We supply building kits to a large educational toy brand that reviews its range and its suppliers every year. For the next range it wants a solar powered walking robot kit, built up as a long-necked, four-legged dinosaur.

1. Volume is 50,000 kits a year.
2. It runs from one solar panel rated 1.5 V and 0.12 W in full sun. There is no battery, and shade stops it.
3. In full sun on a level table it walks forwards in a straight line, with at least 30 strokes a minute from each leg.
4. Standing, it fits within 120 mm long, 95 mm wide and 115 mm high. It weighs no more than 65 g.
5. The child aims the panel at the sun by hand, over at least 55 degrees. It stays where it is set while the robot walks.
6. It survives a finger's push of 10 N on the head or the tail, and a hand pressing on the back with 30 N.
7. A child of eight or over builds it with a cross-head screwdriver and nippers. There is no soldering and no liquid glue, and the wiring can't be connected the wrong way round.
8. The legs and the outer mechanism come off by hand and go back on.
9. Some of the mechanism is seen working, but fingers are kept out of it.
10. The body has unused fixing points on each side, because we will add other figures later.
11. It stands on a dry, sunny windowsill at up to 50 °C.
12. It meets EN 71-1 and EN 71-3.
13. Bought components are common types with more than one source, so that we can change supplier between yearly contracts.

The designer's answer:

**What 0.12 W has to do**

1. **Load case for walking.** At the 65 g limit the robot weighs 0.64 N. The worst moment is the whole weight on one crank. With a 7.3 mm throw that asks 0.64 × 7.3 = 4.7 mN·m at the crank, before foot friction.

2. **One motor.** The panel gives 80 mA. A coreless 6 × 15 mm motor, wound for 1.2 V, uses 15 mA just to turn. One motor leaves 65 mA for torque, while one a side would leave 2 × (40 − 15) = 50 mA, and the two sides would drift out of step. The motor's constant is 1.2 V / 1,466 rad/s = 0.82 mN·m/A. That gives 0.045 mN·m at 70 mA and 0.053 at stall.

3. **Five spur stages, 463 to 1.** The ratio is 30/8 × (30/9)⁴.
   - At 0.9 a stage, the output shaft gets 0.045 × 463 × 0.59 = 12.3 mN·m at 9,000 / 463 = 19 rpm.
   - Two outer meshes then double the speed, so the cranks get 12.3 / 2 × 0.81 = 5.0 mN·m at 39 rpm. That is under a tenth above the 4.7, on assumed efficiencies, with little left for foot friction at that mass, so it isn't shown to be enough. The friction has to be worked out; a higher ratio can then trade speed above 30 rpm for torque.
   - A worm stage would be shorter. At 0.4 for the worm and two spur stages behind it, the cranks would get only 2.7 mN·m.

4. **Four like gears on three shafts.** The compound gears are identical, and the second and fourth share a shaft, so the train folds into a body 32 mm wide. Pinions of 8 and 9 teeth would be undercut, so they carry a profile shift of +0.5 and the wheels −0.5. The gears are acetal on 1.5 mm stainless shafts, which need no oil.

**Four legs from two cranks**

5. **A crank-rocker on each side.** The crank carries the front leg, whose 50 mm arm swings the 20 mm upper part of the rear leg. The pivots are 53.2 mm apart. Since 7.3 + 53.2 is less than 50 + 20, the crank turns fully, and the rear leg swings 43 degrees. Driving each leg from its own crank would need a second gear train to the rump.

6. **Visible gears with an idler.** A 24-tooth gear drives a 12-tooth idler and a 12-tooth crank gear, all of module 1.1. Large gear and crank gear have outer flanges as wide as their teeth, which cover the meshes from outside. Meshed directly at 19.8 mm, these flanges would overlap by 2.3 mm. With the idler the centres are 23.9 mm apart and the flanges clear by 1.8 mm.

7. **Cranks half a turn apart.** An arrow sunk in each shell shows where the crank boss goes. A tooth wrong makes the robot walk in a curve, and the child can correct it by hand.

**A hand on the back**

8. **One axle through the body.** With 30 N on the back in mid-step, one front foot takes about 12 N. The leg's middle is 23.7 mm outside the axle's seat, so a nylon axle of 4.5 mm, like the snap pins, would see 12 × 23.7 / 8.9 mm³ = 32 MPa. Foot friction of half that load can raise the force on the crank pin to about 17 N, and the stress to 45 MPa. Moist nylon yields at about that, so the axle is 5.5 mm thick: 17 × 23.7 / 16.3 mm³ = 25 MPa. That is at the seat, at room temperature. Further out, inside the gear's bearing, the axle is split, and a fore-and-aft force bends one half alone. That stress, and moist nylon's yield at 50 °C, must be worked out before release; the split may have to start further out. The thicker axle's bearings take a little more of the torque. Its split tips are stiffer too, so their barbs stand only 0.2 mm past the bore on each side. The crank gear's hub reaches into a well in the shell, which makes its bearing 11.35 mm long.

9. **One snap pin, eight times.** The same acetal pin joins all leg pivots and idlers. Its 4.5 mm journal runs in 4.75 mm bores. The peg's barbs have sloping backs and let go at a firm pull. Each shell has two spare sockets for this pin, for later figures.

10. **A neck rooted deep in the body.** Its tongue is clamped by the front body screw and gripped again at the wall, so a push on the head becomes a couple between the two places. The head holds the neck's stalk at two heights in the same way. The neck's root comes to an estimated 39 MPa at its surface under 10 N on the head. That is close to the yield of ABS, and a warm windowsill lowers it, so the neck is polycarbonate. This costs more, but yields at about 60 MPa, and at 50 °C still at about 50: 50 / 39 = 1.3 times the stress.

**Aiming the panel**

11. **Clicks instead of friction.** A friction hinge in plastic relaxes on a hot windowsill. Here a leaf in the tray's floor clicks into a notched knuckle every 13 degrees, from −16 to 49 degrees to the body. Lifting its tooth takes about 2.7 N, which at 4.5 mm radius holds 12 mN·m before friction. The panel's weight asks about 0.08 N × 18 mm = 1.4 mN·m.

12. **Leads.** The panel's two 0.9 mm leads are gripped in slits of the tray, and hang in a free loop behind the rump with slack for the tilt. A keyed two-pole plug of 2 mm pitch fixes the polarity. The motor's leads run in a slot of its cradle. The panel's 80 mA also limits the stall current, so there is no fuse or switch.

**Making 50,000 a year**

- All plastic pieces are injection moulded. The volume carries the tools, and the snaps, bosses and teeth come out finished.
- Shells, head, chest plate, rear bracket, tail, tray and legs are ABS, which stays stiff well above 50 °C; the neck is polycarbonate, for its strength. Gears, pins, sleeves and knuckle are acetal, for low friction and springy barbs.
- The shells part on the robot's middle plane and open sideways, so every bearing, socket and screw boss lies along the pull. A horizontal seam would turn them all into slides.
- Walls are mostly 1.1 to 1.5 mm. Legs and neck are hollowed from one side.
- Gear shafts are cut from stainless wire. The output shaft is 2 mm hexagon steel, unleaded because this is a toy, turned at its ends and nickel plated.
- Foam tape is die cut.
- Bought: motor, panel of 40 × 30 mm, plug and socket, and four 2.2 × 8 tapping screws.

**Building and opening it**

1. Lay neck, chest plate and rear bracket in the left shell.
2. Press the pinion on the motor, then seat the motor, its socket and the crank axle.
3. Add the output shaft with its factory-pressed gear and left sleeve, then knuckle, shafts, gears and right sleeve.
4. Close the right shell with three screws.
5. Push in the hip and idler pins. Add idlers, large gears, crank gears over their arrows, and rear legs.
6. Push in the last four pins and snap on the front legs.
7. Plug in the tail. Pass the panel's plug through the tray, tape the panel down, snap the tray on and connect the plug.
8. Screw the head together over the neck.

To open the gearbox, pull off the right front leg, crank gear and large gear, swing the right rear leg aside, then undo the three screws. The idler covers none of them.

**Check against the brief**

| Need | Verdict |
|---|---|
| 1. Volume | met by moulding; tools not costed |
| 2. Solar only | met: 1.5 V, 0.12 W, no battery |
| 3. Walking | 39 strokes a minute at the rated torque, by calculation, but that torque isn't shown to be enough; foot friction, the thicker axle's drag and straight walking to be tested |
| 4. Size, mass | size met: about 105 × 83 × 101 mm at the steepest lean, against 120 × 95 × 115; mass an estimated 61 g, to be weighed |
| 5. Panel | 65 degrees against 55, met; hold while walking to be tested |
| 6. Pushes | neck holds by calculation: 39 MPa, where polycarbonate at 50 °C yields at about 50; axle open: 25 MPa at its seat with foot friction, where moist nylon yields at about 45 at room temperature, but its split part and the heat are still to be worked out, as are the tail's tang and bracket; these and all other pieces in the load's path to be tested, at 50 °C too |
| 7. Building | met for two tools, keyed plug, leads soldered at the factory and tape instead of glue; that a child of eight can build it isn't shown, trial with children to come |
| 8. Removal | snaps shaped to release by hand; force to be tested, for the crank gears on the thicker axle's stiffer tips |
| 9. Visible, guarded | gears in view, meshes covered; finger access to be tested |
| 10. Spare points | met: two a side |
| 11. Windowsill | material suits; creep of press fits to be tested |
| 12. EN 71 | to be tested |
| 13. Sources | common types; second sources to be confirmed |

**Weak spots still open**
- The weight sits almost over the output shaft, so both front feet stay down. The robot shuffles and wags, at an estimated 5 to 8 mm/s. More weight at the rear would lengthen the stride, but the motor is already in the rump and the model has no ballast. If it doesn't walk straight, weight must move rearwards; whether a shuffle will do is to be asked of the buyer.
- With all play taken up, the last fine gear stage has an estimated contact ratio of only 0.9. Below 1 the drive isn't continuous, so the output sleeves need closer bearings.
- There is no slipping clutch, so a leg forced by hand loads the last gears. Their tooth load has to be worked out, and a clutch added if they can't take it.

design.py (build123d, millimetres) builds the pieces and their assembly, and ends with product, the parts list, where each made piece names the folder of its shop programs. Its other words: bodies: what moves as one, the first standing still; joins: how the copies of a body hold; joints: a tree, each at 0 in the pose drawn; stops: copies that meet at the end of a range; loops: pins that close a linkage; couples: gears, screws, belts and cables; followers: pushed along until they touch; cables: drawn only; order: each copy with the way it comes from, and how far; show: about six seconds of the product at work; limbs: a latch, tab or flap that bends as part of its piece; yearly: how many are made in a year; spec: the ratings, loads, sizes and flows of such a product; drives: what moves each axis; balances: it walks, flies, swims or balances. Part 1 of 2:

FILE: design.py
"""Solar walking robot kit, built as the long-necked dinosaur.

x runs across to the robot's left, y to the rear, z up. Places in the side view are (y, z) from the output shaft.
Most pieces are drawn in that side view, with their own z along the robot's x.
"""
from functools import cache
from math import acos, atan2, cos, degrees, pi, radians, sin, sqrt, tan

from build123d import *


def way(angle, length=1.0):
    """A step of that length at that angle in a sketch."""
    return Vector(cos(radians(angle)), sin(radians(angle))) * length


def heading(step):
    return degrees(atan2(step.Y, step.X))


# Fits
DRAFT = 1
SLIGHT = 0.6  # draft of bosses, wells and pockets
RUN = 0.25  # play of a plastic pivot, on the diameter
SNUG = 0.03  # light interference against rattle, where stops or barbs do the holding
SEAT = 0.075  # play on each side of a trapped tongue
CRUSH, CRUSH_D = 0.04, 0.8  # crush ribs take up that play: their bite and their diameter
END = 0.15  # end play behind a collar or barb
FLOAT = 0.2  # end play between the two shells
LEAD = 0.3  # lead-in chamfers

# Snap pin: split and barbed at both ends
PIN_D = 4.5
PEG_D, SOCKET_L, PEG_BARB_W, PEG_BARB_L, PEG_SPLIT_W = 4.4, 5, 4.95, 1.7, 1.6
BARB_ROOM_D, BARB_ROOM_L = 5.5, 2.1
COLLAR_D, COLLAR_T = 7, 1.3
JOURNAL_L = 5.3
BARB_W, BARB_LAND, BARB_L, BARB_SLOPE = 5.35, 0.5, 2, 22
RELEASE = 40  # a barb that no finger can pinch has a sloping back, and lets go at a firm pull
SPLIT_W, BRIDGE = 1.2, 1.4
BORE_D = PIN_D + RUN
HIP_SPLIT, KNEE_SPLIT, TOP_SPLIT = -15, -75, 30  # how the pins are turned

# Body
BODY_X, BODY_EDGE = 16, 0.8
WALL = 1.5
DRUM, DRUM_R = Vector(-6, -10.3), 18.2
BACK_CORNER = Vector(22.8, 5.7)
REAR_TILT, REAR_FACE = 28, 22
RUMP = BACK_CORNER + way(REAR_TILT - 90, REAR_FACE)
BELLY_CORNER = RUMP + way(REAR_TILT + 180, 31)
BAND_X = 7.5
BAND = [(-7, 7), (-3.5, 9.8), (5, 9.8), (22, 7.3), (23.5, 3), (-7, 3)]
BAND_ROOM_END = [(15, 8.3), (20, 2), (-7, 2)]
BACK_PADS = [  # outline, half width
    ([(6, 9), (6, 10.2), (13, 9.3), (13, 8)], 6.3),  # hatch
    ([(9, 6), (10, 7.2), (21.6, 6.7), (22, 5.2)], 11.5),  # shoulder
    ([(21.4, 6.3), (23.6, 7.4), (25.4, 4), (23.2, 3)], 7),  # rear catch
]
GROOVES_Y, GROOVE_W, GROOVE_DEEP, GROOVE_FROM = (3.5, 5.2, 6.9), 0.9, 0.35, 8.5
BELLY_LUGS = [(217, 4.5, 3), (232, 4, 4.5)]  # angle on the drum, length, half width
LUG_HIGH, LUG_EDGE = 2, 0.5
FIELD_DEEP = 0.35
REAR_FIELD = [(27.6, -6.2), (31, -12.8), (19, -19.2), (16.5, -14.5), (24, -7.5)]
FRONT_FIELD = [(-12.8, -6.6), (-17.2, -10.8), (-9, -12.5), (-7, -8)]
VENTS, VENT_COUNT, VENT_PITCH, VENT_SIZE = Vector(-12, -9), 3, 1.7, (0.8, 2.6)
FRONT_SOCKET, REAR_SOCKET = Vector(-17.6, -2.4), Vector(19.9, 0.6)
BOSS_WALL, RIB_T = 1.2, 1.2
TONGUE_X, TAB_X = 3, 2  # half depth of the wide and the narrow notches in the seam
MARK_WAY, MARK_FROM, MARK_TO, MARK_W = 296, 5, 9, 2.4  # timing arrow of the left crank, from its axle

# Leads, and their two-pole connector of 2 mm pitch in the rump: (outward, upward, across) from the rump's face
LEAD_D, LEAD_GRIP = 0.9, 0.8
LOOP_TOP, LOOP_REAR, LOOP_X, LOOP_APART = Vector(31.7, 15.7), Vector(34.4, 10), 7.5, 0.7
SAG, SAG_R, SAG_SKEW = Vector(33, -1.8), 3.7, 2  # slack for the tilt
INLET = BACK_CORNER + way(REAR_TILT - 90, 7)
INLET_SIZE, INLET_BACK, INLET_FLOOR, INLET_FLANGE = (6.2, 7.4), -5, -3.9, 0.8
PLUG_SIZE, PLUG_L, PLUG_KEY, PLUG_GRIP = (4.5, 5.8), 6.8, (0.5, 1.2), 0.6
POLE_PITCH, POLE_D, POLE_L, CONTACT_D = 2, 0.5, 5, 1.2

# Outer gears
MODULE, TOOTH_PLAY, TOOTH_EASE, SLACK = 1.1, 0.12, 0.6, 0.1
LARGE_Z, SMALL_Z = 24, 12
IDLER_WAY = 256
IDLER = way(IDLER_WAY, MODULE * (LARGE_Z + SMALL_Z) / 2 + SLACK)
CRANK = IDLER + way(IDLER_WAY - 90, MODULE * SMALL_Z + SLACK)
GEAR_X, TEETH_W, FLANGE_T = 18, 3.7, 1.3
THRUST_X = BODY_X + 0.3
LARGE_R, SMALL_R = (MODULE * (z + 2) / 2 + 0.05 for z in (LARGE_Z, SMALL_Z))
SPOKES, SPOKE_W, WINDOW_R, NAVE_R = 5, 2.2, 9, 4.9
RIM_R, HUB_R = 10.3, 3.5
HEX_AF = 4.4
FINGER_W, FINGER_SLIT, GROOVE_AF, GROOVE_L = 1.8, 1, 3.85, 1.1
IDLER_PIN_X, IDLER_FLANGE_T, IDLER_HUB_D = BODY_X + 0.1 - COLLAR_T, 1, 6.6
SOCKETS = [(IDLER, IDLER_PIN_X), (FRONT_SOCKET, BODY_X), (REAR_SOCKET, BODY_X)]  # place, mouth
CRANK_FLANGE_T, THROW, CRANK_BOSS_D, CRANK_RECESS_D = 1.9, 7.3, 7.6, 6.7
CRANK_HUB_D, CRANK_WELL_D, CRANK_WELL_X, CRANK_BORE_X = 7.4, 7.8, 11, 22.5  # the long bearing
CRANK_AXLE_D, CRANK_BARB_W, CRANK_SPLIT_X = 5.5, 6.15, 16.5
CRANK_COLLAR = (6.6, 6.2)  # on the axle; oval, so that it passes the chest plate's tongue
OVERHANG_FROM = 8.5
GUSSET_T, GUSSET_FOOT, GUSSET_TOP, GUSSET_HIGH, GUSSET_AT = 1.1, 11.2, 4.8, 2.9, 4.6
LEFT_PHASE = 38
RIGHT_PHASE = LEFT_PHASE + 180  # so that it walks straight
SPOKE_TURN = 225

# Legs
LEG_W, LEG_T, LEG_WALL, LEG_EDGE = 8.5, 5, 1.25, 0.6
LINK, SHIN, KNEE = 50, 22, -95
WAIST, WAIST_W, WAIST_STEP, WAIST_FALL = (21.3, 39.3), 6, 0.7, 0.7
WAIST_L = WAIST[1] - WAIST[0] - 0.2
LEG_WINDOW, LEG_WINDOW_W = (8, 19.5), 4.2
SHIN_RIB = 12.5
HIP, ROCKER, HOCK = Vector(34, -28.6), 20, 11.2
HIP_X = 16.1
REAR_LEG_X = HIP_X + COLLAR_T + END
BOSS_END_X = 30.7
FRONT_LEG_X = BOSS_END_X + COLLAR_T + END

# Rear bracket and tail, from the hip, tilted with the rump
BAR_D = 8
BAR_POCKET_W, BAR_POCKET_X = 3.6, 4.2
STEM_W, STEM_POCKET_W, STEM_WEB = 8.6, 4.6, 2
STEM_L = (RUMP - HIP).dot(way(REAR_TILT + 90)) - SEAT
EYE_AT, TONGUE_W = 19, 7.2
TAIL_BOSS, TAIL_BOSS_FROM = (7.4, 5.8), -4.6
TANG, PRONG_FROM, PRONG_GAP, PRONG_BARB, PRONG_NOSE = (4.6, 3.2), 2.5, 1.6, 0.45, 2
TAIL_FROM, TAIL_TO = 8, 24
TAIL_ROOT, TAIL_TIP, TAIL_X, TAIL_RIM, TAIL_WEB, TAIL_TIP_R = 9, 2.6, 2.6, 1, 1.3, 1

# Reduction, 463 to 1: four like compound gears on three shafts, the second and the fourth on the same
FINE, FINE_PLAY, SHIFT = 0.5, 0.06, 0.5
PINION_ADDENDUM, PINION_DEDENDUM = 0.8, 1.35
MOTOR_Z, PINION_Z, WHEEL_Z = 8, 9, 30
STAGE, MOTOR_STAGE = (FINE * (z + WHEEL_Z) / 2 for z in (PINION_Z, MOTOR_Z))
FOURTH_WAY, THIRD_WAY, FIRST_WAY, MOTOR_WAY = -29, -136, -71.5, 38
SECOND = FOURTH = way(FOURTH_WAY, STAGE)
THIRD = FOURTH + way(THIRD_WAY, STAGE)
FIRST = SECOND + way(FIRST_WAY, STAGE)
MOTOR = FIRST + way(MOTOR_WAY, MOTOR_STAGE)
WHEEL_T, PINION_L, GEAR_HUB_D, GEAR_HUB_L = 2, 3.2, 3.5, 0.6
GEAR_L = WHEEL_T + PINION_L + GEAR_HUB_L
FIRST_X, SECOND_X, THIRD_X, FOURTH_X, OUTPUT_X = -9, -6, -3, 0, 2.6
SHAFTS = [(FIRST, FIRST_X, FIRST_X), (SECOND, SECOND_X, FOURTH_X), (THIRD, THIRD_X, THIRD_X)]  # place, rightmost and leftmost gear
OUTPUT_T, OUTPUT_HUB_D, OUTPUT_HUB_L = 3, 4.6, 6
SHAFT_D, SHAFT_L, SHAFT_BOSS_D, SHAFT_PLAY, SHAFT_CHAMFER = 1.5, 29, 4, 0.1, 0.2
AXLE_AF, AXLE_L, AXLE_END_D, AXLE_END_L = 2, 45.8, 1.5, 1.4
SLEEVE_D, SLEEVE_X, SLEEVE_COLLAR_D, BEARING_X = 5.3, 8.8, 6.8, 10.5
SLEEVE_FLOOR, SLEEVE_GRIP_L = AXLE_L / 2 - AXLE_END_L - SLEEVE_X, 1
THRUST_POST, THRUST_POST_D = way(165, 5.1), 2.6
RATIO = WHEEL_Z / MOTOR_Z * (WHEEL_Z / PINION_Z) ** 4
EFFICIENCY = 0.9**5

# Motor: coreless 6 x 15
MOTOR_D, MOTOR_L, MOTOR_SHAFT_D, MOTOR_SHAFT_L, MOTOR_NOSE_D = 6, 15, 0.8, 4.5, 2.2
MOTOR_X = -4.7
TAG_L, TAG_W, TAG_T, TAG_R = 1.8, 1, 0.3, 1.2
PINION_COLLAR_T, PINION_COLLAR_D, PINION_W, PINION_GAP = 0.8, 5.4, 2.9, 0.8
PINION_BORE_D, PINION_FLATS_D = 0.9, 0.72
CRADLE_X, CRADLE_SLOT, CRADLE_WAY, CRADLE_WEB, GUARD_D = 3, 3.4, 100, 3.2, 3
CRADLE_RIBS, CRADLE_RIB_W, CRADLE_GRIP, SHOULDER_D = 3, 1.4, 0.09, 4.8
MOTOR_VOLTS, FREE_RPM, MOTOR_RPM = 1.2, 14000, 9000
IDLE_AMPS, WORK_AMPS, PANEL_AMPS = 0.015, 0.07, 0.08  # the panel's current limits the torque
MOTOR_TORQUE, STALL_TORQUE = (MOTOR_VOLTS / (FREE_RPM * pi / 30) * (amps - IDLE_AMPS) for amps in (WORK_AMPS, PANEL_AMPS))

# Head, neck and chest: (rearward, upward) from the cheek, tilted nose up
CHEEK, FRONT_TILT = Vector(-24.5, 45.6), -12
HEAD_X, HEAD_WALL, HEAD_EDGE = 8.5, 1.1, 1.1
HEAD = [(-20.6, 9.7), (-20.3, -0.9), (-4.3, -0.9), (-4.3, -2.5), (-15.9, -3.2), (-15.9, -6.7), (-11.5, -7), (2.4, -5.8), (3.2, -0.8), (10.5, -0.8), (10.4, 3), (7.6, 9.3), (-2.5, 10.5)]
HEAD_BLENDS = [(0, 2), (1, 1.5), (5, 1.5), (10, 4), (11, 1.5), (12, 20)]  # corner of the outline, radius
SNOUT, JAW, MOUTH = ((-12.7, 8.5), (-20.6, 5.6)), ((-12.2, 8.5), (-15.9, 5.8)), -1.9
EYE, EYE_D, EYE_DEEP = Vector(-3.1, 7.3), 3, 2.5
CHEEK_R, CHEEK_TURN, CHEEK_HIGH, CHEEK_DISH_D = 3.7, 17, 1, 3.8
HEAD_PEG, HEAD_PEG_D, HEAD_PEG_L, HEAD_BOSS_D, HEAD_PILOT_D = (-11, 4.3), 2.4, 3, 4.8, 1.65
SKULL_FLOOR = -0.8
NECK = [  # top and bottom of each step's front edge, its top at the rear, half width, bevel
    ((3.4, -0.9), (3.6, -13.4), (9, -0.9), 3.5, 1.3),
    ((2.9, -12.7), (3.6, -18.8), (9, -11.8), 4, 1.5),
    ((2.5, -18), (3.7, -25.1), (10, -16.5), 4.5, 1.7),
    ((2.4, -24.3), (4.6, -32.4), (11, -20.7), 5, 1.9),
    ((3.4, -31.5), (7.2, -40.7), (13, -26.8), 5.5, 2.1),
    ((5.9, -39.8), (9.9, -49.4), (15, -34), 6, 2.1),
]
NAPE = [(8.2, 4), (8.2, -12), (8.5, -17), (9.4, -21.6), (11.1, -28), (13.5, -35), (13.3, -39), (11.2, -47)]
NECK_WALL, NECK_FLARE, NECK_LIP = 1.2, 1, 0.45
THROAT_STEP, THROAT_L, THROAT_W, THROAT_DEEP = 4, 4.5, 0.8, 0.25  # groove in the front of that step
STALK_X, STALK_T, CROSS_X, CROSS_T = 2.4, 4.3, 4, 2
STALK_FRONT = NAPE[0][0] - STALK_T
POST_X, POST_T, POST_TOP, SHELF_AT, SHELF_FROM = 2, 2.4, 6.6, 5.6, 1  # the head's second bearing
NECK_EYE, NECK_TONGUE, TONGUE_CORE, TONGUE_END = Vector(23, -45.5), (7.4, 6.4), (4.7, 3), 26.4
BRACE = [(5.9, -34.6), (13, -38.5), (13, -42), (14.5, -42), (14.5, -42.5), (8, -42.5)]
GEAR_ROOM_D = FINE * WHEEL_Z + 1.6
CHEST_FRONT, CHEST_BACK, CHEST_TOP, CHEST_BAR, CHEST_X = 3.8, 7.2, -46.5, 6.2, 10.5
WING_AT, WING_X, WING_W, WING_H, WING_FRONT, WING_BACK = -51.3, 10.9, 2.4, 4.2, 5.4, 10.6
SHIELD_FRONT, SHIELD_X = [(3.9, -49.6), (4.4, -55.6), (8.6, -60.2)], 6
SHIELD_BACK = [(12.2, -60.4), (11.2, -55), (11, -53.2), (CHEST_BACK, CHEST_TOP - CHEST_BAR)]
SHIELD_ROOM = [(5.7, -51.5), (5.8, -55), (9.3, -58.9), (16, -59.3), (16, -51.3)]
STEM = ((4.9, -42.2), (3.8, -47), 2.2, 0.8)
CHEST_EYE, CHEST_EYE_D, CHEST_TONGUE_W, CHEST_POST_D = Vector(17.7, -53.1), 3.2, 5.4, 3
RIDGE_W, RIDGE_HIGH = 1, 0.25
GRILLE_COUNT, GRILLE_PITCH, GRILLE_W, GRILLE_DEEP = 3, 2, 1, 0.5

# Screws: ST 2.2 x 8 from the right side, three in the body, clear of idler and crank, and one in the head
SCREWS = [CHEEK + NECK_EYE.rotate(Axis.Z, FRONT_TILT), HIP + way(REAR_TILT + 90, EYE_AT), Vector(4.5, -23.2)]
TO_WALL = [95, REAR_TILT - 90, heading(BELLY_CORNER - SCREWS[2])]
SCREW_D, SCREW_L, SCREW_HEAD_D, SCREW_HEAD_T = 2.2, 8, 4.2, 1.8
SCREW_POINT_L, SCREW_POINT_D, CROSS_RECESS = 1.8, 0.4, (2.2, 0.5)
PILOT_D, PILOT_X, CLEAR_D, SPIGOT_D, SPIGOT_L, WELL_D, WELL_WALL = 1.5, 12.5, 2.4, 4.4, 0.8, 4.4, 1.15
SPIGOT_X = TONGUE_X + SPIGOT_L
WELL_X = SPIGOT_X + WALL

# Panel, tray and knuckle: (across, along, above) from the hinge
PANEL_TILT, HINGE_R = 10, 25
HINGE = DRUM + way(90 + PANEL_TILT, HINGE_R)
TRAY_L, TRAY_W, TRAY_FRONT, TRAY_UNDER, TRAY_T, TRAY_RIM = 44, 33.6, -4.2, 5, 2.7, 2
TRAY_MID = TRAY_FRONT + TRAY_L / 2
PANEL_L, PANEL_W, BOARD_T, RESIN_T, RESIN_EDGE = 40, 30, 1, 1.2, 2.2
CELL_L, CELL_W, CELL_T, LINES, LINE_W, BUSBAR_W = 35.4, 25.4, 0.3, 13, 0.2, 1.6
TAPE_L, TAPE_W, TAPE_T, TAPE_R, TAPE_X = 32, 6, 2, 1, 8.5
PANEL_UNDER = TRAY_UNDER + WALL + TAPE_T
REST_L, REST_W, REST_AT = 8, 1.5, 24
PAD_D, PAD_X, PAD_AT, LEAD_HOLE, LEAD_SLIT_L = 3, 3, 17.5, (10, 5.8), 3  # the hole passes the plug
PAWL_W, PAWL_L, PAWL_TIP, PAWL_SLOT, PAWL_PRESS = 4, 11.5, -1.1, 1.1, 0.15
CLICK_STEP, CLICK_DEEP, CLICKS = 13, 0.4, range(-2, 4)
TILT_LOW, TILT_HIGH = (PANEL_TILT + CLICK_STEP * k for k in (CLICKS[0], CLICKS[-1]))
HORN = [(TRAY_FRONT - 0.2, TRAY_UNDER), (-3, TRAY_UNDER), (-2.2, 3.4), (-4, 1), (-5.4, 1.4)]  # high stop, as the raised tray meets it
STOP_SIZE, STOP_X = (1.5, 4), -4
STOP_ON = (Vector(BACK_PADS[2][0][1]) - HINGE).rotate(Axis.Z, -TILT_LOW)
KNUCKLE_R, KNUCKLE_X, STUB_D, STUB_X, KNUCKLE_CORE = 4.5, 3, 4, 7.5, 2
SHOULDER_W, FOOT_NECK_W, FOOT_AT, KNUCKLE_WEB_X, FOOT_POCKET = 7.8, 5.4, -0.9, 1.5, (2.6, 3.6)
CLIP_X, CLIP_W, CLIP_LOW = (3.15, 9), 7.4, -2.8
CLIP_MOUTH, CLIP_THROAT, CLIP_SLIT = 3.5, -1.5, 2.6
KNOB_D, KNOB_X, KNOB_UP, KNOB_FRONT = 5.2, 6.3, 0.3, -4.9


def linkage(phase):
    """Crank pin, top of the rear leg, and the angles of the front leg's arm and of the rear leg."""
    pin = CRANK + way(phase, THROW)
    span = (HIP - pin).length
    arm = heading(HIP - pin) + degrees(acos((LINK**2 + span**2 - ROCKER**2) / (2 * LINK * span)))
    top = pin + way(arm, LINK)
    return pin, top, arm, heading(top - HIP)


def meshed(turn, teeth, mate_teeth, line):
    """Where a tooth of the mate points, if one of this gear points to turn and the mate lies along line."""
    return line + 180 + (line - turn) * teeth / mate_teeth + 180 / mate_teeth


L_PIN, L_TOP, L_ARM, L_REAR = linkage(LEFT_PHASE)
R_PIN, R_TOP, R_ARM, R_REAR = linkage(RIGHT_PHASE)
IDLER_TURN = meshed(LEFT_PHASE, SMALL_Z, SMALL_Z, heading(IDLER - CRANK))
LARGE_TURN = meshed(IDLER_TURN, SMALL_Z, LARGE_Z, IDLER_WAY - 180) % (360 / LARGE_Z) + SPOKE_TURN
FOURTH_TURN = meshed(LARGE_TURN, WHEEL_Z, PINION_Z, FOURTH_WAY)
THIRD_TURN = meshed(FOURTH_TURN, WHEEL_Z, PINION_Z, THIRD_WAY)
SECOND_TURN = meshed(THIRD_TURN, WHEEL_Z, PINION_Z, THIRD_WAY + 180)
FIRST_TURN = meshed(SECOND_TURN, WHEEL_Z, PINION_Z, FIRST_WAY)
MOTOR_TURN = meshed(FIRST_TURN, WHEEL_Z, MOTOR_Z, MOTOR_WAY)
ON_FLOOR = (Align.CENTER, Align.CENTER, Align.MIN)
FRONT = Location(CHEEK, (0, 0, FRONT_TILT))
REAR = Location(HIP, (0, 0, REAR_TILT))
TOP = Location(HINGE, (0, 0, PANEL_TILT))


def level(z):
    return Plane.XY.offset(z)


def outline(points):
    """A face through these corners that looks along +z."""
    corners = [Vector(p) for p in points]
    area = sum(a.cross(b).Z for a, b in zip(corners, corners[1:] + corners[:1]))
    return Face(Wire.make_polygon(corners if area > 0 else corners[::-1]))


def inset(face, by):
    """The face with its outline moved inwards."""
    return Face(face.outer_wire().offset_2d(-by, kind=Kind.INTERSECTION))


def post(at, d, foot, tip, draft=SLIGHT):
    """A round boss or core of diameter d at its tip, which widens towards its foot."""
    r = d / 2 + abs(tip - foot) * tan(radians(draft))
    base = Plane((*tuple(at)[:2], foot), z_dir=(0, 0, tip - foot))
    return Solid.make_cone(r, d / 2, abs(tip - foot), base) if draft else Solid.make_cylinder(r, abs(tip - foot), base)


def bore(at, d, mouth, floor, lead=LEAD, draft=0):
    """A hole of diameter d at its floor, with a lead-in at its mouth."""
    return post(at, d, mouth, floor, draft) + post(at, d, mouth, mouth + (lead if floor > mouth else -lead), 45)


def peg(at, d, foot, tip, lead=LEAD, draft=0):
    """A peg of diameter d behind the lead-in at its tip."""
    neck = tip - (lead if tip > foot else -lead)
    return post(at, d, foot, neck, draft) + post(at, d - 2 * lead, neck, tip, 45)


def socket(at, mouth, toward):
    """The hole for a snap pin's peg, up to the ledge that its barbs catch."""
    return bore(at, PEG_D, mouth, mouth + toward * SOCKET_L, draft=SLIGHT)


def block(size, foot, tip, at=(0, 0), turn=0.0, draft=SLIGHT):
    """A rectangular boss or core of that size at its foot, which narrows towards its tip."""
    rectangle = lambda less, z: Location((*tuple(at)[:2], z), (0, 0, turn)) * Face.make_rect(size[0] - less, size[1] - less).outer_wire()
    return Solid.make_loft([rectangle(0, foot), rectangle(2 * abs(tip - foot) * tan(radians(draft)), tip)], True)


def gear_face(module, teeth, play, shift=0.0, addendum=1.0, dedendum=1.25):
    """Involute teeth of 20 degrees, the first along +x, each thinned by play."""
    pressure, pitch = radians(20), module * teeth / 2
    base, tip, root = pitch * cos(pressure), pitch + module * (addendum + shift), pitch - module * (dedendum - shift)
    involute = lambda a: tan(a) - a
    half = lambda r: degrees((pi / 2 + 2 * shift * tan(pressure) - play / module) / teeth + involute(pressure) - involute(acos(min(base / r, 1))))
    start = base if base > root + 0.05 else root
    flank, step, edges = (start, (start + tip) / 2, tip), 360 / teeth, []
    for middle in (k * step for k in range(teeth)):
        for side in (-1, 1):
            edges.append(Edge.make_three_point_arc(*(way(middle + side * half(r), r) for r in flank)))
            if start > root:
                edges.append(Edge.make_line(*(way(middle + side * half(start), r) for r in (root, start))))
        edges.append(Edge.make_line(way(middle - half(tip), tip), way(middle + half(tip), tip)))
        edges.append(Edge.make_line(way(middle + half(start), root), way(middle + step - half(start), root)))
    face = Face(Wire(edges))
    return face if face.normal_at().Z > 0 else -face


def outer_teeth(teeth, z=0.0):
    """Teeth of an outer gear from z upwards, their tips chamfered at z."""
    tip = MODULE * (teeth + 2) / 2
    ease = post((0, 0), 2 * (tip - TOOTH_EASE), z + TEETH_W, z, 40)
    return Solid.extrude(Pos(0, 0, z) * gear_face(MODULE, teeth, TOOTH_PLAY), (0, 0, TEETH_W)) & ease


def hexagon(across_flats, z=0.0):
    return Pos(0, 0, z) * outline([way(60 * k, across_flats / 2 / cos(pi / 6)) for k in range(6)])


def hex_bore(across_flats, mouth, floor):
    """A hexagonal hole along +z with a lead-in at its mouth."""
    return Solid.extrude(hexagon(across_flats, mouth), (0, 0, floor - mouth)) + Solid.make_loft([hexagon(across_flats + 2 * LEAD, mouth).outer_wire(), hexagon(across_flats, mouth + LEAD).outer_wire()], True)


def body_face():
    """The side view of the body: a round front, a flat back and a square rump."""
    top, low = (DRUM + way(heading(c - DRUM) + s * degrees(acos(DRUM_R / (c - DRUM).length)), DRUM_R) for c, s in ((BACK_CORNER, 1), (BELLY_CORNER, -1)))
    corners = [low, BELLY_CORNER, RUMP, BACK_CORNER, top]
    return Face(Wire([Edge.make_three_point_arc(top, DRUM + way(180, DRUM_R), low), *(Edge.make_line(a, b) for a, b in zip(corners, corners[1:]))]))


def band_room(wall):
    """The hollow under the high part of the band on the back."""
    return inset(outline([BAND[0], BAND[1], BAND[2], *BAND_ROOM_END]), wall)


def shaft_pocket(at, mouth):
    """It narrows to the shaft's size at its floor, so that only the gears have play."""
    return bore(at, SHAFT_D, mouth, SHAFT_L / 2 + FLOAT, SHAFT_CHAMFER, SLIGHT)


def beside_wheel(at, wheel, tip, end):
    """The half of a shaft's boss that gives way to the wheel beside it, from the boss's tip to end."""
    towards = heading(wheel - at)
    return block((SHAFT_BOSS_D + 1,) * 2, tip - FLOAT, end, at + way(towards, SHAFT_BOSS_D / 2 + 0.5), towards)


def screw_well(at, face, seat):
    """From the outer face down to a screw's head, and on to the recess for the other half's spigot at seat."""
    floor = seat + SPIGOT_L + WALL
    return [post(at, WELL_D, face, floor), post(at, CLEAR_D, floor, seat + SPIGOT_L, 0), post(at, SPIGOT_D + 2 * SEAT, seat, seat + SPIGOT_L, 0)]


def tie(at, outward, width, length=12):
    """A web from a screw's boss into the wall beside it."""
    web = block((length, width), BODY_X - WALL, TONGUE_X, at + way(outward, length / 2), outward)
    return web & Solid.extrude(inset(body_face(), WALL / 2), (0, 0, BODY_X))


def notch(length, width, half, ribs_at=()):
    """A notch in both halves of a seam; crush ribs at these two places along its sides grip a tongue that is SEAT narrower on each."""
    room = Solid.make_box(length, width, 2 * half, Plane((-length / 2, -width / 2, -half)))
    for side, along in zip((1, -1), ribs_at):
        room -= post((along, side * (width / 2 - SEAT - CRUSH + CRUSH_D / 2)), CRUSH_D, -half - 1, half + 1, 0)
    return room


def neck_notch():
    """The screws clamp the neck's tongue between the floors of this notch, and its ribs bite at the middle of the wall."""
    drum = (DRUM - CHEEK).rotate(Axis.Z, -FRONT_TILT)
    top, low = (drum.X - sqrt((DRUM_R - WALL / 2) ** 2 - (NECK_EYE.Y + side * NECK_TONGUE[0] / 2 - drum.Y) ** 2) for side in (1, -1))
    middle = (top + low) / 2
    high, thick = (size - 2 * (middle - NECK[-1][0][0]) * tan(radians(SLIGHT)) for size in NECK_TONGUE)
    return FRONT * Pos(middle, NECK_EYE.Y) * notch(4 * WALL, high + 2 * SEAT, (thick - SNUG) / 2, (top - middle, low - middle))


def seam_notches():
    """What passes between the shells: four tongues and the socket of the leads."""
    inlet = block((2 * WALL, INLET_SIZE[0] + 2 * SEAT), 0, INLET_SIZE[1] / 2 + SEAT, INLET - way(REAR_TILT, WALL / 2), REAR_TILT)
    return [
        neck_notch(),
        REAR * Pos(0, STEM_L + WALL / 2) * notch(TONGUE_W + 2 * SEAT, 2 * WALL, TONGUE_X),
        TOP * Pos(FOOT_AT, DRUM_R - HINGE_R - WALL / 2) * notch(FOOT_NECK_W + 2 * SEAT, 2 * WALL, TAB_X),
        FRONT * Pos(SHIELD_BACK[0][0] + 0.5, CHEST_EYE.Y) * notch(2 * WALL + 0.4, CHEST_TONGUE_W + SEAT, TAB_X),
        inlet,
    ]


def oval(width, thickness, start, end):
    """A bar along z with two flats, as wide as a pin's barbs."""
    with BuildPart(mode=Mode.PRIVATE) as bar:
        with BuildSketch(level(start)):
            SlotOverall(width, thickness)
        extrude(amount=end - start)
    return bar.part


def timing_arrow(angle):
    """Sunk in the shell's side: the crank gear goes on with its boss over it."""
    foot = CRANK + way(angle, MARK_FROM)
    corners = [foot + way(angle + 90, MARK_W / 2), foot + way(angle - 90, MARK_W / 2), CRANK + way(angle, MARK_TO)]
    return Solid.extrude(Pos(0, 0, BODY_X) * outline(corners), (0, 0, -FIELD_DEEP))


@cache
def shell_blank():
    """What both shells share, drawn for the left one: the seam on z = 0."""
    inner = BODY_X - WALL
    well_back = CRANK_WELL_X - WALL
    with BuildPart() as shell:
        extrude(body_face(), BODY_X, taper=DRAFT)
        fillet(shell.edges().group_by(Axis.Z)[-1], BODY_EDGE)
        extrude(outline(BAND), BAND_X, taper=DRAFT)
        for points, half_width in BACK_PADS:
            extrude(outline(points), half_width, taper=DRAFT)
        for angle, length, half_width in BELLY_LUGS:
            with BuildSketch():
                with Locations(DRUM + way(angle, DRUM_R)):
                    RectangleRounded(2 * LUG_HIGH, length, LUG_EDGE, rotation=angle)
            extrude(amount=half_width, taper=DRAFT)
        extrude(inset(body_face(), WALL), inner, taper=DRAFT, mode=Mode.SUBTRACT)
        extrude(band_room(WALL), BAND_X - WALL, taper=DRAFT, mode=Mode.SUBTRACT)

        # Grooves on the back, sunk fields and vents on the side
        back_tilt = heading(BACK_CORNER - DRUM) + degrees(acos(DRUM_R / (BACK_CORNER - DRUM).length)) - 90
        for y in GROOVES_Y:
            with BuildSketch(level(GROOVE_FROM)):
                with Locations(BACK_CORNER + way(back_tilt, y - BACK_CORNER.X)):
                    Rectangle(GROOVE_W, 2 * (GROOVE_DEEP + GROOVE_FROM * tan(radians(DRAFT))), rotation=back_tilt)
            extrude(amount=BODY_X - GROOVE_FROM, taper=-SLIGHT, mode=Mode.SUBTRACT)
        for field in (REAR_FIELD, FRONT_FIELD):
            extrude(Pos(0, 0, BODY_X) * outline(field), -FIELD_DEEP, mode=Mode.SUBTRACT)
        with BuildSketch(level(BODY_X - FIELD_DEEP)):
            with Locations(VENTS):
                with GridLocations(VENT_PITCH, 0, VENT_COUNT, 1):
                    Rectangle(*VENT_SIZE)
        extrude(amount=FIELD_DEEP)

        # Well for the crank gear's hub, with the axle's seat in its floor
        add(post(CRANK, CRANK_WELL_D + 2 * WELL_WALL, inner, well_back) & Solid.extrude(inset(body_face(), WALL / 2), (0, 0, BODY_X)))
        add(post(CRANK, CRANK_WELL_D, BODY_X, CRANK_WELL_X), mode=Mode.SUBTRACT)  # the axle guides the hub in
        add(Pos(CRANK) * oval(CRANK_BARB_W + 2 * SEAT, CRANK_AXLE_D + SEAT, well_back, CRANK_WELL_X), mode=Mode.SUBTRACT)

        # Sockets for snap pins, all open behind their ledge: the idler's has its collar sunk, and two are spare, for the kit's other figures
        add(post(IDLER, COLLAR_D + RUN + 2 * BOSS_WALL, inner, IDLER_PIN_X - BOSS_WALL))
        add(post(IDLER, COLLAR_D + RUN, BODY_X, IDLER_PIN_X), mode=Mode.SUBTRACT)
        for at, mouth in SOCKETS:
            add(post(at, PEG_D + 2 * BOSS_WALL, inner, mouth - SOCKET_L))
            add(socket(at, mouth, -1), mode=Mode.SUBTRACT)

        # Bearing of the output sleeve
        add(post((0, 0), SLEEVE_D + RUN + 2 * BOSS_WALL, inner, BEARING_X))
        add(bore((0, 0), SLEEVE_D + RUN - 0.1, BEARING_X, BODY_X, draft=SLIGHT), mode=Mode.SUBTRACT)

        # Notches in the seam, and the post for the chest plate's eye
        add(seam_notches(), mode=Mode.SUBTRACT)
        add(post((FRONT * Pos(CHEST_EYE)).position, CHEST_POST_D, inner, 0))
    return shell.part


def make_left_shell():
    inner = BODY_X - WALL
    motor_end = MOTOR_X + MOTOR_L
    blank = shell_blank()
    with BuildPart() as shell:
        add(blank)
        add(timing_arrow(MARK_WAY), mode=Mode.SUBTRACT)

        # Spigots for the screws; their ribs end as shoulders for the eyes of neck and bracket
        add(tie(SCREWS[0], TO_WALL[0] + 180, RIB_T, NECK_TONGUE[0] / 2))
        add(tie(SCREWS[1], heading(MOTOR - SCREWS[1]), CRADLE_WEB, (MOTOR - SCREWS[1]).length - MOTOR_D / 2))
        for at, outward in zip(SCREWS, TO_WALL):
            add(tie(at, outward, RIB_T))
            add(peg(at, SPIGOT_D - 0.1, inner, -SPIGOT_X, draft=SLIGHT))
            add(bore(at, PILOT_D, -SPIGOT_X, PILOT_X, draft=SLIGHT), mode=Mode.SUBTRACT)

        # Bosses that hold the gear shafts and reach to the pinions; one is halved where it passes the fourth wheel
        for at, _, x in SHAFTS:
            add(post(at, SHAFT_BOSS_D, inner, x + GEAR_L + FLOAT))
            add(shaft_pocket(at, x + GEAR_L + FLOAT), mode=Mode.SUBTRACT)
        add(beside_wheel(FIRST, FOURTH, FIRST_X + GEAR_L + FLOAT, FOURTH_X + WHEEL_T + 3 * FLOAT), mode=Mode.SUBTRACT)

        # Slit cradle with three gripping ribs and a shoulder for the motor's can
        add(post(MOTOR, MOTOR_D + LEAD + 2 * BOSS_WALL, inner, CRADLE_X))
        add(post(MOTOR, MOTOR_D + RUN, CRADLE_X, motor_end, DRAFT), mode=Mode.SUBTRACT)
        with BuildSketch(level(motor_end)):
            with Locations(MOTOR):
                with PolarLocations(MOTOR_D / 2, CRADLE_RIBS, CRADLE_WAY + 180 / CRADLE_RIBS):
                    Rectangle(BOSS_WALL, CRADLE_RIB_W)
        extrude(amount=CRADLE_X - motor_end, taper=SLIGHT)
        add(bore(MOTOR, MOTOR_D - CRADLE_GRIP, CRADLE_X, motor_end), mode=Mode.SUBTRACT)
        add(post(MOTOR, SHOULDER_D, motor_end, inner), mode=Mode.SUBTRACT)
        with BuildSketch(level(CRADLE_X)):
            with Locations(MOTOR + way(CRADLE_WAY, MOTOR_D / 2)):
                Rectangle(MOTOR_D - 2, CRADLE_SLOT, rotation=CRADLE_WAY)
        extrude(amount=inner - CRADLE_X, taper=SLIGHT, mode=Mode.SUBTRACT)
    return shell.part


def make_right_shell():
    inner = BODY_X - WALL
    blank = shell_blank()
    with BuildPart() as shell:
        add(blank)
        add(timing_arrow(MARK_WAY + 180), mode=Mode.SUBTRACT)
        for at, outward, width in zip(SCREWS, TO_WALL, (RIB_T, WELL_D, WELL_D)):
            add(post(at, WELL_D + 2 * WELL_WALL, inner, TONGUE_X))
            add(tie(at, outward, width))
            add(screw_well(at, BODY_X, TONGUE_X), mode=Mode.SUBTRACT)

        # Bosses that reach to the wheels; two are halved where they pass the wheel before
        for at, x, _ in SHAFTS:
            add(post(at, SHAFT_BOSS_D, inner, FLOAT - x))
            add(shaft_pocket(at, FLOAT - x), mode=Mode.SUBTRACT)
        for (wheel, wheel_x, _), (at, x, _) in zip(SHAFTS, SHAFTS[1:]):
            add(beside_wheel(at, wheel, FLOAT - x, 3 * FLOAT - wheel_x), mode=Mode.SUBTRACT)

        # End stops of the motor and of the output gear
        add(post(MOTOR, GUARD_D, inner, MOTOR_SHAFT_L - MOTOR_X + 1.5 * FLOAT))
        add(post(THRUST_POST, THRUST_POST_D, inner, 2 * FLOAT - OUTPUT_X))
        mirror(about=Plane.XY, mode=Mode.REPLACE)
    return shell.part


def barb(ledge, side, shank, width, length, sloped):
    """The tip of a pin, from its ledge towards side; its back is square, or sloped to let go."""
    ramp = (width - shank) / 2 / tan(radians(RELEASE)) if sloped else 0
    land = BARB_LAND / 2 if sloped else BARB_LAND
    with BuildPart(mode=Mode.PRIVATE) as tip:
        add(oval(width, shank, ledge + side * ramp, ledge + side * (ramp + land)))
        extrude(tip.faces().sort_by(Axis.Z)[-1 if side > 0 else 0], length - ramp - land, taper=BARB_SLOPE)
        if sloped:
            with BuildSketch(level(ledge - side * 0.1)):
                SlotOverall(shank - 0.2 * tan(radians(RELEASE)), shank - 0.3)
            with BuildSketch(level(ledge + side * ramp)):
                SlotOverall(width, shank)
            loft(ruled=True)
    return tip.part


def slit(root, side, width):
    """The split of a pin, from its round root towards side."""
    with BuildPart(mode=Mode.PRIVATE) as cut:
        with BuildSketch(Plane.XZ):
            with Locations((0, root + side * JOURNAL_L)):
                SlotOverall(2 * JOURNAL_L, width, rotation=90)
        extrude(amount=COLLAR_D, both=True)
    return cut.part


def make_pin():
    journal_end = COLLAR_T + JOURNAL_L
    with BuildPart() as pin:
        Cylinder(COLLAR_D / 2, COLLAR_T, align=ON_FLOOR)
        Cylinder(PIN_D / 2, journal_end, align=ON_FLOOR)
        add(barb(journal_end, 1, PIN_D, BARB_W, BARB_L, sloped=False))
        add(slit(BRIDGE / 2, 1, SPLIT_W), mode=Mode.SUBTRACT)

        # The peg
        add(post((0, 0), PEG_D, 0, -SOCKET_L - END))
        add(barb(-SOCKET_L, -1, PEG_D + SNUG, PEG_BARB_W, PEG_BARB_L, sloped=True))
        add(slit(-BRIDGE / 2, -1, PEG_SPLIT_W), mode=Mode.SUBTRACT)
    return pin.part


def make_crank_axle():
    """One solid axle through both shells carries the overhang of both front legs; only its tips are split, upright."""
    collar = CRANK_WELL_X - WALL - FLOAT / 2
    with BuildPart() as axle:
        Cylinder(CRANK_AXLE_D / 2, CRANK_BORE_X + END, align=ON_FLOOR)
        add(oval(*CRANK_COLLAR, collar - COLLAR_T, collar))
        add(oval(CRANK_BARB_W + SEAT, CRANK_AXLE_D + SNUG, collar, CRANK_WELL_X - FLOAT))  # keys it in the shell
        add(barb(CRANK_BORE_X - SEAT, 1, CRANK_AXLE_D + SNUG, CRANK_BARB_W, BARB_L + END, sloped=True))
        add(slit(CRANK_SPLIT_X, 1, SPLIT_W), mode=Mode.SUBTRACT)
        mirror(about=Plane.XY)
    return axle.part


def make_large_gear():
    face, hub = TEETH_W + FLANGE_T, THRUST_X - GEAR_X
    with BuildPart() as gear:
        add(post((0, 0), 2 * LARGE_R, TEETH_W, face, 0))
        fillet(gear.edges().group_by(Axis.Z)[-1], 0.5)
        add(outer_teeth(LARGE_Z))
        add(post((0, 0), 2 * RIM_R, 0, TEETH_W, DRAFT), mode=Mode.SUBTRACT)
        add(post((0, 0), 2 * HUB_R, TEETH_W, hub, DRAFT))
        with BuildSketch(level(TEETH_W)) as windows:
            Circle(WINDOW_R)
            Circle(NAVE_R, mode=Mode.SUBTRACT)
            with PolarLocations(WINDOW_R, SPOKES):
                Rectangle(2 * (WINDOW_R - NAVE_R) + 1, SPOKE_W, mode=Mode.SUBTRACT)
            fillet(windows.vertices(), 0.4)
        extrude(amount=FLANGE_T, mode=Mode.SUBTRACT)
        add(hex_bore(HEX_AF, hub, face), mode=Mode.SUBTRACT)

        # Two fingers of the hub click into the sleeve's groove; their ramps let go at a firm pull
        flat, tip = HEX_AF / 2, GROOVE_AF / 2 + SEAT / 3
        with BuildSketch(Plane.YZ):
            with Locations((0, hub)):
                Polygon((flat + LEAD, 0), (flat + LEAD, GROOVE_L + flat - tip), (flat, GROOVE_L + flat - tip), (tip, GROOVE_L), (tip, 2 * LEAD), (flat, 0), align=None)
            mirror(about=Plane.YZ)
        extrude(amount=FINGER_W / 2 + FINGER_SLIT / 2, both=True)
        for side in (1, -1):
            add(block((FINGER_SLIT + 0.12, 2 * HUB_R + 1), hub, TEETH_W, (side * (FINGER_W + FINGER_SLIT) / 2, 0)), mode=Mode.SUBTRACT)
    return gear.part


def make_idler():
    with BuildPart() as gear:
        Cylinder(SMALL_R, IDLER_FLANGE_T, align=ON_FLOOR)
        add(Pos(0, 0, IDLER_FLANGE_T + TEETH_W) * Rot(180, 0, 0) * outer_teeth(SMALL_Z))
        add(post((0, 0), IDLER_HUB_D, 0, LEG_T))
        add(bore((0, 0), BORE_D, 0, LEG_T), mode=Mode.SUBTRACT)
    return gear.part


def crank_relief(reach=CRANK_BOSS_D):
    """Room for the peg's barbs under the crank boss, open towards the overhang."""
    face = TEETH_W + CRANK_FLANGE_T
    box = lambda start, width: Solid.make_box(THROW + reach - start, width, BARB_ROOM_L, Plane((start, -width / 2, face)))
    return post((THROW, 0), BARB_ROOM_D, face, face + BARB_ROOM_L, 0) + box(THROW, BARB_ROOM_D) + box(OVERHANG_FROM, CRANK_BOSS_D + 1)


def make_crank_gear():
    face, end = TEETH_W + CRANK_FLANGE_T, BOSS_END_X - GEAR_X
    hub = CRANK_WELL_X + END - GEAR_X
    with BuildPart() as gear:
        add(outer_teeth(SMALL_Z))
        add(post((0, 0), 2 * SMALL_R, TEETH_W, face, 0))
        add(post((0, 0), CRANK_HUB_D, 0, hub))  # reaches into the shell's well
        add(post((THROW, 0), CRANK_BOSS_D, face, end))
        with BuildSketch(Plane.YZ.offset(GUSSET_AT - GUSSET_T / 2)):
            with Locations((0, face)):
                Polygon((-GUSSET_FOOT / 2, 0), (GUSSET_FOOT / 2, 0), (GUSSET_TOP / 2, GUSSET_HIGH), (-GUSSET_TOP / 2, GUSSET_HIGH), align=None)
        extrude(amount=GUSSET_T)
        add(socket((THROW, 0), end, -1), mode=Mode.SUBTRACT)
        add(crank_relief(), mode=Mode.SUBTRACT)
        add(bore((0, 0), CRANK_AXLE_D + RUN, hub, face), mode=Mode.SUBTRACT)
        add(post((0, 0), CRANK_RECESS_D, face, CRANK_BORE_X - GEAR_X, 0), mode=Mode.SUBTRACT)
    return gear.part


def leg_pocket(start, end, width, angle=0.0):
    """A cored pocket between two places along a limb."""
    with BuildSketch(mode=Mode.PRIVATE) as pocket:
        with Locations(way(angle, (start + end) / 2)):
            RectangleRounded(abs(end - start), width, 0.8, rotation=angle)
    return pocket.sketch.face()


def make_left_front_leg():
    pocket_w, clear = LEG_W - 2 * LEG_WALL, BORE_D / 2 + LEG_WALL
    with BuildPart() as leg:
        with BuildSketch() as side:
            SlotCenterPoint(way(KNEE, SHIN / 2), way(KNEE, SHIN), LEG_W)
            Rectangle(WAIST[0], LEG_W, align=(Align.MIN, Align.CENTER))
            Rectangle(LINK, WAIST_W, align=(Align.MIN, Align.CENTER))
            with Locations((WAIST[1], 0)):
                Rectangle(LINK - WAIST[1], LEG_W, align=(Align.MIN, Align.CENTER))
            with Locations((LINK, 0)):
                Circle(LEG_W / 2)
        extrude(amount=LEG_T, taper=DRAFT)
        fillet(leg.edges().group_by(Axis.Z)[-1], LEG_EDGE)
        with Locations((sum(WAIST) / 2, 0)):
            Box(WAIST_L, LEG_W, WAIST_STEP, align=ON_FLOOR, mode=Mode.SUBTRACT)
        with BuildSketch(Plane.XZ):  # the waist falls away to a step at the rear end
            Polygon((WAIST[0], LEG_T), (WAIST[1] - LEG_EDGE / 2, LEG_T - WAIST_FALL), (WAIST[1] + LEG_EDGE / 2, LEG_T), align=None)
        extrude(amount=LEG_W, both=True, mode=Mode.SUBTRACT)
        extrude(leg_pocket(*LEG_WINDOW, LEG_WINDOW_W + 0.2), LEG_T, taper=DRAFT, mode=Mode.SUBTRACT)
        pockets = [
            leg_pocket(clear, SHIN_RIB - 0.5, pocket_w, KNEE),
            leg_pocket(SHIN_RIB + 0.5, SHIN + 1, pocket_w, KNEE),
            leg_pocket(clear + 0.8, WAIST[0] - LEG_WALL, pocket_w),
            leg_pocket(WAIST[1] + LEG_WALL, LINK - clear, pocket_w),
        ]
        extrude(pockets, LEG_T - LEG_WALL, taper=DRAFT, mode=Mode.SUBTRACT)
        waist_pocket = leg_pocket(WAIST[0] + 0.5, WAIST[1] - 0.5, WAIST_W - 2 * LEG_WALL)
        extrude(waist_pocket, LEG_T - LEG_WALL - WAIST_FALL, taper=DRAFT, mode=Mode.SUBTRACT)
        for at in ((0, 0), (LINK, 0)):
            add(bore(at, BORE_D, 0, LEG_T), mode=Mode.SUBTRACT)
    return leg.part


def make_right_front_leg():
    left = make_left_front_leg()
    with BuildPart() as leg:
        add(left)
        mirror(about=Plane.XY, mode=Mode.REPLACE)
    return leg.part

def make_rear_leg():
    end, pocket_w, clear = BOSS_END_X - REAR_LEG_X, LEG_W - 2 * LEG_WALL, BORE_D / 2 + LEG_WALL
    with BuildPart() as leg:
        with BuildSketch():
            SlotCenterPoint(((ROCKER - HOCK) / 2, 0), (ROCKER, 0), LEG_W)
        extrude(amount=LEG_T, taper=DRAFT)
        fillet(leg.edges().group_by(Axis.Z)[-1], LEG_EDGE)
        add(post((ROCKER, 0), LEG_W - 0.2, 0, end))
        fillet(leg.edges().group_by(Axis.Z)[-1], 0.4)
        pockets = [leg_pocket(-HOCK - 1, -clear, pocket_w), leg_pocket(clear, ROCKER - clear - 0.6, pocket_w)]
        extrude(pockets, LEG_T - LEG_WALL, taper=DRAFT, mode=Mode.SUBTRACT)
        add(bore((0, 0), BORE_D, 0, LEG_T), mode=Mode.SUBTRACT)
        add(socket((ROCKER, 0), end, -1), mode=Mode.SUBTRACT)
        add(post((ROCKER, 0), BARB_ROOM_D, 0, end - SOCKET_L), mode=Mode.SUBTRACT)
    return leg.part


def tail_slot():
    return Rot(0, 90, 0) * block([side + 2 * SEAT for side in TANG[::-1]], TAIL_FROM, TAIL_BOSS_FROM)


def bar_pocket():
    """Open towards the floor: room for the peg's barbs, and a core for the crossbar."""
    ledge = HIP_X - SOCKET_L
    pocket = lambda width, start, end: post((0, 0), width, start, end, 0) + Solid.make_box(width, BAR_D, end - start, Plane((-width / 2, -BAR_D, start)))
    return pocket(BARB_ROOM_D, ledge - BARB_ROOM_L, ledge) + pocket(BAR_POCKET_W, BAR_POCKET_X, ledge - BARB_ROOM_L)


def make_rear_bracket():
    half = TONGUE_X - SEAT
    with BuildPart() as bracket:
        add(post((0, 0), BAR_D - 0.3, 0, HIP_X))

        # Stem, tongue with its eye, and the boss for the tail
        add(block((STEM_W, STEM_L), 0, half, (0, STEM_L / 2)))
        with BuildSketch():
            Rectangle(TONGUE_W, EYE_AT, align=(Align.CENTER, Align.MIN))
            with Locations((0, EYE_AT)):
                Circle(TONGUE_W / 2)
        extrude(amount=half, taper=SLIGHT)
        add(post((0, EYE_AT), SPIGOT_D + 2 * SEAT, half, 0), mode=Mode.SUBTRACT)
        extrude(Pos(0, 0, half) * leg_pocket(BAR_D / 2 + 0.6, STEM_L, STEM_POCKET_W, 90), STEM_WEB / 2 - half, taper=DRAFT, mode=Mode.SUBTRACT)
        add(block((TAIL_FROM - TAIL_BOSS_FROM, TAIL_BOSS[0]), 0, TAIL_BOSS[1] / 2, ((TAIL_FROM + TAIL_BOSS_FROM) / 2, 0)))
        add(socket((0, 0), HIP_X, -1), mode=Mode.SUBTRACT)
        add(bar_pocket(), mode=Mode.SUBTRACT)
        mirror(about=Plane.XY)
        add(tail_slot(), mode=Mode.SUBTRACT)
    return bracket.part


def make_tail():
    side = outline([(TAIL_FROM, -TAIL_ROOT / 2), (TAIL_TO, -TAIL_TIP / 2), (TAIL_TO, TAIL_TIP / 2), (TAIL_FROM, TAIL_ROOT / 2)])
    with BuildPart() as tail:
        with BuildSketch() as blade:
            add(side)
            fillet(blade.vertices().group_by(Axis.X)[-1], TAIL_TIP_R)
        extrude(amount=TAIL_X, taper=DRAFT)
        fillet(tail.edges().group_by(Axis.Z)[-1], 0.3)
        recess = inset(side, TAIL_RIM).intersect(outline([(TAIL_FROM + WALL, -9), (TAIL_TO - 2, -9), (TAIL_TO - 2, 9), (TAIL_FROM + WALL, 9)]))
        extrude(Pos(0, 0, TAIL_WEB / 2) * recess.face(), TAIL_X, dir=(0, 0, 1), mode=Mode.SUBTRACT)
        mirror(about=Plane.XY)

        # Tang with two barbed prongs, which catch in front of the bracket
        ledge, waist = TAIL_BOSS_FROM - END, TANG[0] / 2 - (TAIL_FROM - TAIL_BOSS_FROM) * tan(radians(SLIGHT))
        add(Rot(0, 90, 0) * block(TANG[::-1], TAIL_FROM + END, ledge - PRONG_NOSE))
        with BuildSketch():
            with Locations((ledge, 0)):
                Polygon((0, 0), (0, waist + PRONG_BARB), (-BARB_LAND, waist + PRONG_BARB), (-PRONG_NOSE, waist - END), (-PRONG_NOSE, 0), align=None)
            mirror(about=Plane.XZ)
        extrude(amount=TANG[1] / 2 - 2 * END, both=True)
        with BuildSketch():
            with Locations((PRONG_FROM - TAIL_FROM, 0)):
                SlotOverall(2 * TAIL_FROM, PRONG_GAP)
        extrude(amount=TAIL_X, both=True, mode=Mode.SUBTRACT)
    return tail.part


def head_slopes(wall=0.0):
    """The slanted sides of snout and jaw, as two wedges to cut away."""
    wedges = []
    for (rear, tip), low, high in ((SNOUT, MOUTH, 15), (JAW, -12, MOUTH)):
        rear, tip = Vector(rear[0], low, rear[1]), Vector(tip[0], low, tip[1])
        along = (tip - rear).normalized()
        inward = Vector(-along.Z, 0, along.X) * wall
        a, b = rear - along * 4 + inward, tip + along + inward
        wedges.append(Solid.extrude(Face(Wire.make_polygon([a, b, b + (0, 0, 12), a + (0, 0, 4)])), (0, high - low, 0)))
    return wedges


def stalk_notch(y=SKULL_FLOOR + HEAD_WALL / 2, thickness=STALK_T, half=STALK_X):
    """In the floor or the shelf of the head: its ribs bite the neck's stalk, and the screw clamps it."""
    return Pos(STALK_FRONT + thickness / 2, y) * Rot(0, 0, 90) * notch(2 * HEAD_WALL, thickness + 2 * SEAT, half - SNUG / 2, (0, 0))


def head_face():
    """The side view of the head."""
    with BuildSketch(mode=Mode.PRIVATE) as side:
        add(outline(HEAD))
        for corner, radius in HEAD_BLENDS:
            fillet(side.vertices().sort_by_distance(HEAD[corner])[0], radius)
    return side.face()


@cache
def head_blank():
    """What both halves of the head share, drawn for the left one: the seam on z = 0."""
    side = head_face()
    with BuildPart() as room:
        extrude(inset(side, HEAD_WALL), HEAD_X - HEAD_WALL, taper=SLIGHT)
        add(head_slopes(HEAD_WALL), mode=Mode.SUBTRACT)
    with BuildPart() as head:
        extrude(side, HEAD_X, taper=SLIGHT)
        add(head_slopes(), mode=Mode.SUBTRACT)
        sides = [f for f in head.faces() if f.normal_at().Z > 0.5]
        rim = [e for f in sides for e in f.edges() if sum(e in g.edges() for g in sides) == 1]
        fillet(rim, HEAD_EDGE)
        with BuildSketch():
            RegularPolygon(CHEEK_R, 6, rotation=CHEEK_TURN)
        extrude(amount=HEAD_X + CHEEK_HIGH, taper=SLIGHT)
        add(room.part, mode=Mode.SUBTRACT)
        add(post((0, 0), CHEEK_DISH_D, HEAD_X + CHEEK_HIGH, HEAD_X + 0.1, 10), mode=Mode.SUBTRACT)
        add(post((0, 0), WELL_D + 2 * WELL_WALL, HEAD_X - HEAD_WALL + 0.2, 0))
        add(post(EYE, HEAD_BOSS_D, HEAD_X - HEAD_WALL + 0.2, HEAD_X - EYE_DEEP - HEAD_WALL))
        add(post(EYE, EYE_D, HEAD_X, HEAD_X - EYE_DEEP), mode=Mode.SUBTRACT)

        # The floor and a shelf above it hold the neck's stalk
        shelf = block((HEAD[10][0] - SHELF_FROM, RIB_T), HEAD_X - HEAD_WALL, 0, ((HEAD[10][0] + SHELF_FROM) / 2, SHELF_AT))
        add(shelf & Solid.extrude(inset(outline(HEAD), HEAD_WALL / 2), (0, 0, HEAD_X)))
        add([stalk_notch(), stalk_notch(SHELF_AT, POST_T, POST_X)], mode=Mode.SUBTRACT)
    return head.part


def make_left_head():
    blank = head_blank()
    with BuildPart() as head:
        add(blank)

        # Spigot and pilot for the screw, and a hole for the locating peg
        add(peg((0, 0), SPIGOT_D, 0, -SPIGOT_L))
        add(bore((0, 0), HEAD_PILOT_D, -SPIGOT_L, HEAD_X - HEAD_WALL, draft=SLIGHT), mode=Mode.SUBTRACT)
        add(post(HEAD_PEG, HEAD_BOSS_D, HEAD_X - HEAD_WALL, 0))
        add(bore(HEAD_PEG, HEAD_PEG_D, 0, HEAD_X - HEAD_WALL, draft=SLIGHT), mode=Mode.SUBTRACT)
    return head.part


def make_right_head():
    blank = head_blank()
    with BuildPart() as head:
        add(blank)

        # Well for the screw in the cheek, and the locating peg
        add(screw_well((0, 0), HEAD_X + CHEEK_HIGH, 0), mode=Mode.SUBTRACT)
        add(post(HEAD_PEG, HEAD_PEG_D + 0.5, HEAD_X - HEAD_WALL, 0))
        add(peg(HEAD_PEG, HEAD_PEG_D - SEAT, 0, -HEAD_PEG_L, draft=SLIGHT))
        mirror(about=Plane.XY, mode=Mode.REPLACE)
    return head.part


def facets(top, bottom, half_width, bevel, wall=0.0, depth=16):
    """A long bar behind the front edge from top to bottom: a flat front, two bevels, and sides that flare to the rear."""
    down = (Vector(bottom) - Vector(top)).normalized()
    back = Vector(-down.Y, down.X)
    half, front = half_width - wall, half_width - bevel - wall * tan(pi / 8)
    corners = [(wall, front), (wall + half - front, half), (depth, half + depth * tan(radians(NECK_FLARE)))]
    ring = [Vector(top) - down * depth + back * d + (0, 0, side * z) for side in (1, -1) for d, z in corners[::side]]
    return Solid.extrude(Face(Wire.make_polygon(ring)), down * 3 * depth)


def slab(points, half_width=20):
    """A side view, drawn out to both sides."""
    return Solid.extrude(Pos(0, 0, -half_width) * outline(points), (0, 0, 2 * half_width))


def behind_neck():
    return slab([(NAPE[0][0], 30), *NAPE[1:], (NAPE[-1][0], -75), (45, -75), (45, 30)], 40)


def along_tongue(size, foot, tip):
    """A drafted bar (high, thick) on the line of the neck's tongue."""
    return Pos(0, NECK_EYE.Y) * Rot(0, 90, 0) * block(size[::-1], foot, tip)


def sunk(upper, lower, deep, width):
    """A groove in a front face, between two points of its side view."""
    return slab([upper - (1, 0), lower - (1, 0), lower + (deep, 0), upper + (deep, 0)], width / 2)
